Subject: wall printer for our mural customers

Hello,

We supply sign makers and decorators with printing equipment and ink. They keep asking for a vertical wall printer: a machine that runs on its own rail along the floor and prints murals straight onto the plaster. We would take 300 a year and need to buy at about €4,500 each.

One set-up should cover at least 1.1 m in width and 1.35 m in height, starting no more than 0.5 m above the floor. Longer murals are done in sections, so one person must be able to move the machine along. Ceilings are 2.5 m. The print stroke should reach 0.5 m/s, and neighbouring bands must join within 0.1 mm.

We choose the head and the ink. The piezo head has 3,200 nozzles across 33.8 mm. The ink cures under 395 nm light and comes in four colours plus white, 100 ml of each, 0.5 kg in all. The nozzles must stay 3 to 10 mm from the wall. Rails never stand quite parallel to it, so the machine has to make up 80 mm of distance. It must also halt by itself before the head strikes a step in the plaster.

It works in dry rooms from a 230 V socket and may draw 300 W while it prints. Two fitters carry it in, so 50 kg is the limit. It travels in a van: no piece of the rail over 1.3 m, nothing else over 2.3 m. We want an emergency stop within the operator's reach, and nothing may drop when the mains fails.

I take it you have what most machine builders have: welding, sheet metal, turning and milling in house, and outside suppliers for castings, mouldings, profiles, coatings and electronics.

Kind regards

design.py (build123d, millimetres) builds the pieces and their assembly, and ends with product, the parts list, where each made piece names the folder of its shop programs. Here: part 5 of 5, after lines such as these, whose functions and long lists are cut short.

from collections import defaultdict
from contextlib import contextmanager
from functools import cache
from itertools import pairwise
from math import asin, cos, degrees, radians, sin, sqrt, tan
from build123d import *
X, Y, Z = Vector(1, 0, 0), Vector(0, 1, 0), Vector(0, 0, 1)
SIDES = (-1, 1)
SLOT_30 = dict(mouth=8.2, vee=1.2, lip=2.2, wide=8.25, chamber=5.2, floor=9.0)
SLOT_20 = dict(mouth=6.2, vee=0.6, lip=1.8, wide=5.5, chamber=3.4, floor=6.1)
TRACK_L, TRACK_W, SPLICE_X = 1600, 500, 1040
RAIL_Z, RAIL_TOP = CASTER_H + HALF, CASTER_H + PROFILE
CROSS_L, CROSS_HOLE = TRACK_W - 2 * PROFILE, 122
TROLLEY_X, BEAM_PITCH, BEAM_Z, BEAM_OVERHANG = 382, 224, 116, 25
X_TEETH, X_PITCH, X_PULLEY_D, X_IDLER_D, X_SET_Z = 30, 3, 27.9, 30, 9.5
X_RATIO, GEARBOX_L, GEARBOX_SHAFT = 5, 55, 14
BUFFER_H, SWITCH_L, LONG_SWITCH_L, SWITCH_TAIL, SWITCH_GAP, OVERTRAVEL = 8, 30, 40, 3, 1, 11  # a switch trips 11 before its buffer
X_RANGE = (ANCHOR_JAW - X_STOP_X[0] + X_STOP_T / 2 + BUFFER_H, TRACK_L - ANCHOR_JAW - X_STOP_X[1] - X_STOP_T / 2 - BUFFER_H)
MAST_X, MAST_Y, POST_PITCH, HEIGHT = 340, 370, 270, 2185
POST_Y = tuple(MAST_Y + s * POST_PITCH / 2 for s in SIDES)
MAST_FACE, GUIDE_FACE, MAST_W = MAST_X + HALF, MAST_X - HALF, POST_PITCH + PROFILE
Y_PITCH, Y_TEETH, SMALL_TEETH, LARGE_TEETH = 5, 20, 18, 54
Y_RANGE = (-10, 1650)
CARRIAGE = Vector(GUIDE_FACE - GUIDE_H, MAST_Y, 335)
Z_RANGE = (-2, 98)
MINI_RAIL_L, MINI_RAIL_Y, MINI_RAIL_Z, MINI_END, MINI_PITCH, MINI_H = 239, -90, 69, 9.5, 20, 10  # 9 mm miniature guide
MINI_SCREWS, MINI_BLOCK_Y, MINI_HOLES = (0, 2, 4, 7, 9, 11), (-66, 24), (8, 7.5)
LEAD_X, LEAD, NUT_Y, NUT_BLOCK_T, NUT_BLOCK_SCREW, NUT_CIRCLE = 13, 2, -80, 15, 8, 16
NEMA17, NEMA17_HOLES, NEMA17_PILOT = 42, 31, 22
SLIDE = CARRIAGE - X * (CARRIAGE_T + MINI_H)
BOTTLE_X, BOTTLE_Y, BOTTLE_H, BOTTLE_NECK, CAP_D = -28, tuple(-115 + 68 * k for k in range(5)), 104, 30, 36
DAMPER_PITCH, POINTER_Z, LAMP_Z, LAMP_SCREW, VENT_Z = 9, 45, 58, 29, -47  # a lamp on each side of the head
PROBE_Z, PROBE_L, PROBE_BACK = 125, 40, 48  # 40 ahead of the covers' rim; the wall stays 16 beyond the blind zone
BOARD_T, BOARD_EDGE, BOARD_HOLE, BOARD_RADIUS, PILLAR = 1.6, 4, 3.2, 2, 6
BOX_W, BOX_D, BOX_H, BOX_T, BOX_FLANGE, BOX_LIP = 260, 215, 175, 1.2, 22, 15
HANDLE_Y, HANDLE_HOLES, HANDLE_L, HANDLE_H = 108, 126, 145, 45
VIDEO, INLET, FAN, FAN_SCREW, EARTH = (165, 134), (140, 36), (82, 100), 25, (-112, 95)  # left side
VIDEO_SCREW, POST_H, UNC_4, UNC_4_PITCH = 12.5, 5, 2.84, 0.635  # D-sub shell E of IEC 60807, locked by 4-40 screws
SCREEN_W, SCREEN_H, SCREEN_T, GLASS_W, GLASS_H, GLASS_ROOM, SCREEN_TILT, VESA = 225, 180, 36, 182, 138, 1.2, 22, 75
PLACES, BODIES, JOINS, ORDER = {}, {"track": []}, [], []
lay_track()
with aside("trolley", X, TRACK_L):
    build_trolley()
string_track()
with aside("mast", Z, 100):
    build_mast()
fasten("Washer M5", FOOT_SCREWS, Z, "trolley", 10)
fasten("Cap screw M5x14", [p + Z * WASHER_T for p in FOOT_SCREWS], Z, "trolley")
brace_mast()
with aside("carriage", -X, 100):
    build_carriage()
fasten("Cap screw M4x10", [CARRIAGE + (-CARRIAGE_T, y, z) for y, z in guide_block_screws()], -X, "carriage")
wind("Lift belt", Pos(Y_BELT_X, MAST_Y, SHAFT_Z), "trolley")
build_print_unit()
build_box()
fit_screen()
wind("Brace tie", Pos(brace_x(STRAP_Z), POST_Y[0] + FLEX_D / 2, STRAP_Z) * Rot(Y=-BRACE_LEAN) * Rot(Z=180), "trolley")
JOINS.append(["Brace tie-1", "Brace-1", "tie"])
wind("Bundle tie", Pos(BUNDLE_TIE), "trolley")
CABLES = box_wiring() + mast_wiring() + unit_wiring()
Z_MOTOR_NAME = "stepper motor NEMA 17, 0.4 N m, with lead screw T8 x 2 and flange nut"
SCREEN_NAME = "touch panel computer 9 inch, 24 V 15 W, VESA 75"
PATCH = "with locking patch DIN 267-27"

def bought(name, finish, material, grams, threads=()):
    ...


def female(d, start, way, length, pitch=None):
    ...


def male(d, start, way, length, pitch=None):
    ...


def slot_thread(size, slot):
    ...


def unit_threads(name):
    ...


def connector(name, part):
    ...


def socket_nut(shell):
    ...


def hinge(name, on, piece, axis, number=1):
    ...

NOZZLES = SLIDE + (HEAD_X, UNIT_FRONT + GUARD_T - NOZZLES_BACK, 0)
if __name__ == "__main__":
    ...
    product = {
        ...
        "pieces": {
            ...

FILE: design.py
            "Mini block": bought("linear guide block MGN9H", "steel", "steel", 26, [female(3, (a * MINI_HOLES[0], b * MINI_HOLES[1], MINI_H), -Z, 3) for a in SIDES for b in SIDES]),
            "Z motor": bought(Z_MOTOR_NAME, "black paint", "steel", 220, [female(3, (a * NEMA17_HOLES / 2, b * NEMA17_HOLES / 2, 0), -Z, 4.5) for a in SIDES for b in SIDES]),
            "Lead screw": bought(Z_MOTOR_NAME, "steel", "steel", 130),
            "Lead nut": bought(Z_MOTOR_NAME, "brass", "brass", 12),
            "Buffer": bought("rubber buffer 12 x 8 with M4 stud", "black rubber", "rubber NR", 3, [male(4, (0, 0, 0), -Z, 6)]),
            "Limit switch": bought("inductive limit switch M8 x 1, 24 V NPN, 2 mm on all metals", "steel", "steel", 15, [male(8, (0, 0, 0), -Z, SWITCH_L, 1)]),
            "Long limit switch": bought("inductive limit switch M8 x 1, long, 24 V NPN, 2 mm on all metals", "steel", "steel", 20, [male(8, (0, 0, 0), -Z, LONG_SWITCH_L, 1)]),
            "Printhead": bought("piezo printhead, 3200 nozzles over 33.8 mm", "black plastic", "PPS-GF40", 80),
            "Damper": bought("self-sealing pressure damper for UV ink, opaque", "black plastic", "PP", 7),
            "Cap gasket": bought("capping seal 46 x 36 x 1.5 for the printhead", "black rubber", "rubber EPDM", 1),
            "Luer valve": bought("self-closing Luer valve M5, opaque", "black plastic", "PP", 1, [male(5, (0, 0, 0), -Z, 4)]),
            "Ink bottle": bought("square opaque ink bottle 100 ml with self-closing outlet", "black plastic", "HDPE", 22, [male(BOTTLE_NECK, (0, 0, BOTTLE_H), -Z, 13, 3)]),
            "Bottle cap": bought("vented screw cap 30", "black plastic", "PP", 5, [female(BOTTLE_NECK, (0, 0, 0), -Z, 13, 3)]),
            "UV lamp": bought("UV LED lamp 395 nm, 24 V 80 W, with heat sink and fan", "black paint", "aluminium", 260, [female(3, (s * LAMP_SCREW, 0, 0), -Y, 8) for s in SIDES]),
            "Distance probe": bought("ultrasonic distance sensor M18 x 1, 35 to 300 mm, 24 V, 0 to 10 V", "steel", "brass", 45, [male(18, (0, 0, 0), -Z, PROBE_L, 1)]),
            "Probe nut": bought("lock nut M18 x 1", "steel", "brass", 8, [female(18, (0, 0, 0), Z, 4, 1)]),
            "Laser pointer": bought("red laser module M12 x 1, 5 V 1 mW", "brass", "brass", 14, [male(12, (0, 0, 0), -Z, 30, 1)]),
            "Pointer nut": bought("lock nut M12 x 1", "steel", "brass", 4, [female(12, (0, 0, 0), Z, 4, 1)]),
            "Grommet": bought("cable grommet for a 14 mm hole", "black rubber", "rubber EPDM", 1),
            "Head board": bought("printhead driver board 24 V with heat sink", "blue plastic", "FR4", 90),
            "Jog button": bought("panel push button M7, 24 V", "black plastic", "brass", 5, [male(7, (0, 0, 0), -Z, 8, 0.75)]),
            "Button nut": bought("panel nut M7 x 0.75", "steel", "brass", 1, [female(7, (0, 0, 0), Z, 2, 0.75)]),
            "Sensing switch": bought("panel toggle switch M6, 24 V", "steel", "brass", 5, [male(6, (0, 0, 0), -Z, 8, 0.75)]),
            "Switch nut": bought("panel nut M6 x 0.75", "steel", "brass", 0.7, [female(6, (0, 0, 0), Z, 2, 0.75)]),
            "Cable saddle": bought("saddle for flat cable 10 x 5", "black plastic", "PA6", 3),
            "Brace tie": bought("cable tie 200 x 4.8", "black plastic", "PA6", 1),
            "Bundle tie": bought("cable tie 100 x 4.8", "white plastic", "PA6", 0.4),
            "Main board": bought("printer main board 24 V, USB", "blue plastic", "FR4", 140),
            "Drive supply": bought("enclosed power supply 110-240 V to 48 V 400 W, with fan", "aluminium", "aluminium", 620, unit_threads("Drive supply")),
            "Logic supply": bought("enclosed power supply 110-240 V to 24 V 200 W", "aluminium", "aluminium", 660, unit_threads("Logic supply")),
            "Servo driver": bought("servo driver 48 V, 7 A, 20 A peak, with brake chopper and safe torque off", "black paint", "aluminium", 300, unit_threads("Servo driver")),
            "Stepper driver": bought("closed-loop stepper driver 48 V, 6 A peak, with safe torque off", "black paint", "aluminium", 280, unit_threads("Stepper driver")),
            "Stop relay": bought("force-guided relay, coil 24 V, two contacts 250 V 16 A and a mirror contact", "grey plastic", "PBT-GF30 V0", 90, unit_threads("Stop relay")),
            "Braking resistor": bought("aluminium-housed braking resistor 30 ohm 50 W", "aluminium", "aluminium", 30),
            "Edge strip": bought("grommet strip for 1.2 mm sheet", "black rubber", "rubber EPDM", 3),
            "Fan": bought("fan 60 x 15, 24 V 2 W", "black plastic", "PBT-GF30 V0", 40, [female(4, (a * FAN_SCREW, b * FAN_SCREW, 0), Z, 15) for a in SIDES for b in SIDES]),
            "Mains inlet": bought("IEC C14 snap-in inlet with switch, filter and fuse 250 V T 6.3 A", "black plastic", "PA6 V0", 70),
            "Mains plug": bought("IEC C13 cord connector 250 V 10 A", "black plastic", "PVC", 25),
            "Stop button": bought("emergency stop button 22 mm, latching, 2 NC", "red plastic", "PA6 V0", 45, [male(22, (0, 0, 0), -Z, 14, 1)]),
            "Stop button nut": bought("ring nut M22 x 1", "black plastic", "PA6", 3, [female(22, (0, 0, 0), Z, 6, 1)]),
            "X motor socket": connector("X motor", "socket"),
            "X motor plug": connector("X motor", "plug"),
            "X encoder socket": connector("X encoder", "socket"),
            "X encoder plug": connector("X encoder", "plug"),
            "X limits socket": connector("X limits", "socket"),
            "X limits plug": connector("X limits", "plug"),
            "Y motor socket": connector("Y motor", "socket"),
            "Y motor plug": connector("Y motor", "plug"),
            "Y encoder socket": connector("Y encoder", "socket"),
            "Y encoder plug": connector("Y encoder", "plug"),
            "Y limits socket": connector("Y limits", "socket"),
            "Y limits plug": connector("Y limits", "plug"),
            "Carriage socket": connector("Carriage", "socket"),
            "Carriage plug": connector("Carriage", "plug"),
            "Approach socket": connector("Approach", "socket"),
            "Approach plug": connector("Approach", "plug"),
            "Screen socket": connector("Screen", "socket"),
            "Screen plug": connector("Screen", "plug"),
            "Stop socket": connector("Stop", "socket"),
            "Stop plug": connector("Stop", "plug"),
            "Socket nut M12": socket_nut(12),
            "Socket nut M16": socket_nut(16),
            "Socket nut M20": socket_nut(20),
            "Socket nut M24": socket_nut(24),
            "Video socket": bought("D-sub panel socket DE-15 with 4-40 nuts", "steel", "steel", 8, [female(UNC_4, (s * VIDEO_SCREW, 0, -BOX_T), -Z, 4, UNC_4_PITCH) for s in SIDES]),
            "Video plug": bought("D-sub plug DE-15", "#2f3aa0 plastic", "PVC", 14),
            "Jack post": bought("D-sub jack post 4-40", "steel", "brass", 1, [male(UNC_4, (0, 0, 0), -Z, 6, UNC_4_PITCH), female(UNC_4, (0, 0, POST_H), -Z, 4.5, UNC_4_PITCH)]),
            "Locking screw": bought("D-sub locking screw 4-40", "#2f3aa0 plastic", "steel", 2, [male(UNC_4, (0, 0, -15.5), Z, 6, UNC_4_PITCH)]),
            "Handle": bought("bridge handle, M6 brass inserts at 126", "black plastic", "PA6-GF30", 70, [female(6, (s * HANDLE_HOLES / 2, 0, 0), Z, 13) for s in SIDES]),
            "Touchscreen": bought(SCREEN_NAME, "#1d1d20 plastic", "aluminium", 1150, [female(4, (a * VESA / 2, 0, b * VESA / 2), -Y, 8) for a in SIDES for b in SIDES]),
            "Screen glass": bought(SCREEN_NAME, "#1560c8 plastic", "glass", 130),
            "Screen tape": bought(SCREEN_NAME, "black rubber", "foam", 1),
            "Keyboard": bought("wireless mini keyboard", "black plastic", "ABS", 90),
            "Mouse": bought("wireless mouse", "black plastic", "ABS", 55),
            "Bearing 625 inner ring": {"bought": "BEARING 625"},
            "Bearing 688 inner ring": {"bought": "BEARING 688"},
            "Bearing 608 inner ring": {"bought": "BEARING 608"},
            "Bearing 6201 inner ring": {"bought": "BEARING 6201"},
            "Bearing 625 outer ring": {"bought": "BEARING 625"},
            "Bearing 688 outer ring": {"bought": "BEARING 688"},
            "Bearing 608 outer ring": {"bought": "BEARING 608"},
            "Bearing 6201 outer ring": {"bought": "BEARING 6201"},
            "Shim ring M5": bought("shim ring DIN 988 5 x 8 x 1", "steel", "steel", 0.2),
            "Shim ring M8": bought("shim ring DIN 988 8 x 12 x 1", "steel", "steel", 0.5),
            "Slot nut M4": bought("slot nut M4 for slot 8, with spring ball", "zinc steel", "steel", 8, slot_thread(4, SLOT_30)),
            "Slot nut M5": bought("slot nut M5 for slot 8, with spring ball", "zinc steel", "steel", 8, slot_thread(5, SLOT_30)),
            "Slot nut M6": bought("slot nut M6 for slot 8, with spring ball", "zinc steel", "steel", 8, slot_thread(6, SLOT_30)),
            "Slot nut M8": bought("slot nut M8 for slot 8, with spring ball", "zinc steel", "steel", 8, slot_thread(8, SLOT_30)),
            "Small slot nut M5": bought("slot nut M5 for slot 6, with spring ball", "zinc steel", "steel", 2, slot_thread(5, SLOT_20)),
            "Pillar": bought("hexagon pillar M3 x 6, male and female", "brass", "brass", 1, [male(3, (0, 0, 0), -Z, 5), female(3, (0, 0, PILLAR), -Z, 5.2)]),
            "Clinch nut": {"bought": "CLINCH M4"},
            "Clinch nut M5": {"bought": "CLINCH M5"},
            "Board standoff": {"bought": "STANDOFF M3x8"},
            "Chassis standoff": {"bought": "STANDOFF M4x8"},
            "Earth stud": {"bought": "STUD M4x12"},
            "Toothed washer": bought("toothed lock washer DIN 6797 A M4", "zinc steel", "steel", 0.2),
            "Earth tag": bought("ring terminal M4", "brass", "brass", 0.3),
            "Washer M5": {"bought": "ISO7089 M5"},
            "Lock nut M5": {"bought": "ISO7040 M5"},
            "Lock nut M4": {"bought": "ISO10511 M4"},
            "Lock nut M3": {"bought": "ISO10511 M3"},
            "Nut M4": {"bought": "ISO4032 M4"},
            "Thin nut M8x1": {"bought": "ISO4035 M8x1"},
            "Button screw M4x12": {"bought": "ISO7380 M4x12", "finish": "zinc steel"},
            "Button screw M4x40": {"bought": "ISO7380 M4x40", "finish": "zinc steel"},
            "Button screw M5x16": {"bought": "ISO7380 M5x16", "finish": "zinc steel"},
            "Button screw M5x20": {"bought": "ISO7380 M5x20", "finish": "zinc steel"},
            "Button screw M5x50": {"bought": "ISO7380 M5x50", "finish": "zinc steel"},
            "Cap screw M3x6": {"bought": "ISO4762 M3x6"},
            "Cap screw M3x8": {"bought": "ISO4762 M3x8"},
            "Cap screw M3x10": {"bought": "ISO4762 M3x10"},
            "Cap screw M4x10": {"bought": "ISO4762 M4x10"},
            "Cap screw M4x12": {"bought": "ISO4762 M4x12"},
            "Cap screw M4x16": {"bought": "ISO4762 M4x16"},
            "Cap screw M5x10": {"bought": "ISO4762 M5x10"},
            "Cap screw M5x12": {"bought": "ISO4762 M5x12"},
            "Cap screw M5x14": {"bought": "ISO4762 M5x14"},
            "Cap screw M5x16": {"bought": "ISO4762 M5x16"},
            "Cap screw M5x25": {"bought": "ISO4762 M5x25"},
            "Cap screw M5x30": {"bought": "ISO4762 M5x30"},
            "Cap screw M5x45": {"bought": "ISO4762 M5x45"},
            "Cap screw M6x10": {"bought": "ISO4762 M6x10", "finish": "zinc steel"},
            "Cap screw M6x12": {"bought": "ISO4762 M6x12", "finish": "zinc steel"},
            "Cap screw M6x16": {"bought": "ISO4762 M6x16"},
            "Cap screw M6x20": {"bought": "ISO4762 M6x20"},
            "Cap screw M8x25": {"bought": "ISO4762 M8x25"},
            "Cap screw M8x35": {"bought": "ISO4762 M8x35"},
            "Countersunk screw M3x8": {"bought": "ISO10642 M3x8"},
            "Countersunk screw M3x12": {"bought": "ISO10642 M3x12"},
            "Set screw M4x10": {"bought": "ISO4026 M4x10"},
            "Thread lock cap screw M4x16": {"bought": f"ISO4762 M4x16 {PATCH}"},
            "Thread lock cap screw M5x10": {"bought": f"ISO4762 M5x10 {PATCH}"},
            "Thread lock cap screw M5x40": {"bought": f"ISO4762 M5x40 {PATCH}"},
            "Thread lock cap screw M6x12": {"bought": f"ISO4762 M6x12 {PATCH}"},
            "Thread lock screw M3x6": {"bought": f"ISO7380 M3x6 {PATCH}", "finish": "zinc steel"},
            "Thread lock screw M4x6": {"bought": f"ISO7380 M4x6 {PATCH}", "finish": "zinc steel"},
            "Thread lock screw M4x8": {"bought": f"ISO7380 M4x8 {PATCH}", "finish": "zinc steel"},
            "Thread lock screw M5x8": {"bought": f"ISO7380 M5x8 {PATCH}", "finish": "zinc steel"},
            "Thread lock screw M5x10": {"bought": f"ISO7380 M5x10 {PATCH}", "finish": "zinc steel"},
            "Thread lock screw M5x25": {"bought": f"ISO7380 M5x25 {PATCH}", "finish": "zinc steel"},
            "Thread lock set screw M4x4": {"bought": f"ISO4026 M4x4 {PATCH}"},
            "Thread lock set screw M3x20": {"bought": f"ISO4026 M3x20 {PATCH}"},
        },
        "bodies": BODIES,
        "joins": JOINS,
        "joints": [
            {"name": "traverse", "type": "slide", "on": "track", "moves": "trolley", "at": [TROLLEY_X, TRACK_W / 2, RAIL_Z], "axis": [1, 0, 0], "range": X_RANGE},
            {"name": "lift", "type": "slide", "on": "trolley", "moves": "carriage", "at": [GUIDE_FACE, POST_Y[1], CARRIAGE.Z], "axis": [0, 0, 1], "range": Y_RANGE},
            {"name": "approach", "type": "slide", "on": "carriage", "moves": "print unit", "at": SLIDE, "axis": [0, 1, 0], "range": Z_RANGE},
            hinge("traverse shaft", "trolley", "X pulley", Z),
            hinge("traverse rotor", "trolley", "X motor rotor", Z),
            *[hinge(f"belt idler {k}", "trolley", "Belt idler", Z, k) for k in (1, 2)],
            *[hinge(f"wheel {k}", "trolley", "V-wheel", Z, k) for k in range(1, 9)],
            *[hinge(f"roller {k}", "trolley", "Load roller", Y, k) for k in range(1, 5)],
            hinge("lift shaft", "trolley", "Lift pulley", X),
            hinge("lift rotor", "trolley", "Small pulley", X),
            hinge("top idler", "trolley", "Top idler", X),
            hinge("lead screw", "carriage", "Lead screw", Y),
        ],
        # A buffer gives a few mm more when it is struck; the limit switches halt traverse and lift before that.
        "stops": [
            {"joint": "traverse", "at": X_RANGE[0], "between": ["Buffer-1", "Belt anchor-1"]},
            {"joint": "traverse", "at": X_RANGE[1], "between": ["Buffer-2", "End anchor-1"]},
            {"joint": "lift", "at": Y_RANGE[0], "between": ["Carriage plate-1", "Buffer-3"]},
            {"joint": "lift", "at": Y_RANGE[1], "between": ["Carriage plate-1", "Buffer-4"]},
            {"joint": "approach", "at": Z_RANGE[0], "between": ["Nut block-1", "Carriage plate-1"]},
            {"joint": "approach", "at": Z_RANGE[1], "between": ["Nut block-1", "Z motor plate-1"]},
        ],
        "couples": [
            {"follows": "traverse shaft", "drive": "traverse", "between": ["X pulley-1", "Traverse belt-1"], "friction": True, "ratio": -360 / (X_TEETH * X_PITCH)},
            {"follows": "traverse rotor", "drive": "traverse shaft", "ratio": X_RATIO, "between": ["X motor rotor-1", "X gearbox shaft-1"], "unit": True},
            *[{"follows": f"belt idler {k}", "drive": "traverse", "between": [f"Belt idler-{k}", "Traverse belt-1"], "friction": True} for k in (1, 2)],
            *[{"follows": f"wheel {k}", "drive": "traverse", "between": [f"V-wheel-{k}", f"Long rail-{1 + (k - 1) // 2 % 2}"], "friction": True} for k in range(1, 9)],
            *[{"follows": f"roller {k}", "drive": "traverse", "between": [f"Load roller-{k}", f"Long rail-{2 - k % 2}"], "friction": True} for k in range(1, 5)],
            {"follows": "lift shaft", "drive": "lift", "between": ["Lift pulley-1", "Belt clamp-1"], "belt": "Lift belt-1", "ratio": -360 / (Y_TEETH * Y_PITCH)},
            {"follows": "lift rotor", "drive": "lift shaft", "between": ["Small pulley-1", "Large pulley-1"], "belt": "Short belt-1"},
            {"follows": "top idler", "drive": "lift shaft", "between": ["Top idler-1", "Lift pulley-1"], "belt": "Lift belt-1"},
            {"follows": "lead screw", "drive": "approach", "ratio": -360 / LEAD, "between": ["Lead screw-1", "Lead nut-1"], "unit": True},
        ],
        "bends": [["Traverse belt-1", wheel] for wheel in ("X pulley-1", "Belt idler-1", "Belt idler-2")],
        "drives": [
            # 1.2 N m x 5 on a radius of 14.3 mm, which the driver limits to 200 N; 0.64 N m (1.9 at peak) x 3 on 15.9 mm; 0.4 N m on a lead of 2 mm.
            # Each strand is set to 110 N on the traverse belt, 180 N on the lift belt and 70 N on the short belt.
            {"joint": "traverse", "by": ["X motor-1", "X motor rotor-1"], "rated": 120, "peak": 200, "speed": 100},
            {"joint": "lift", "by": ["Y servo-1", "Y servo rotor-1"], "rated": 115, "peak": 340, "speed": 600, "brake": True},
            {"joint": "approach", "by": ["Z motor-1", "Lead screw-1"], "rated": 150, "peak": 300, "speed": 30},
        ],
        "tools": [{"on": "Printhead-1", "at": NOZZLES, "payload_kg": 0.5}],  # the ink
        "cables": CABLES,
        "order": ORDER,
        "show": [
            {"move": {"approach": 30, "traverse": 100}, "seconds": 1},
            {"move": {"lift": 1200}, "seconds": 2},
            {"move": {"traverse": 134}, "seconds": 0.4},
            {"move": {"lift": 100}, "seconds": 1.9},
            {"move": {"traverse": 350, "lift": 900, "approach": 0}, "seconds": 2.2},
        ],
        "tolerances": {"Cross member": {"datums": [[0, 5, 0]], "features": [{"at": [0, 5, CROSS_L], "place": 0.05}]}},
        "spec": {"grams": 40000, "size": [None, None, HEIGHT], "volts": 230, "watts": 300},
    }
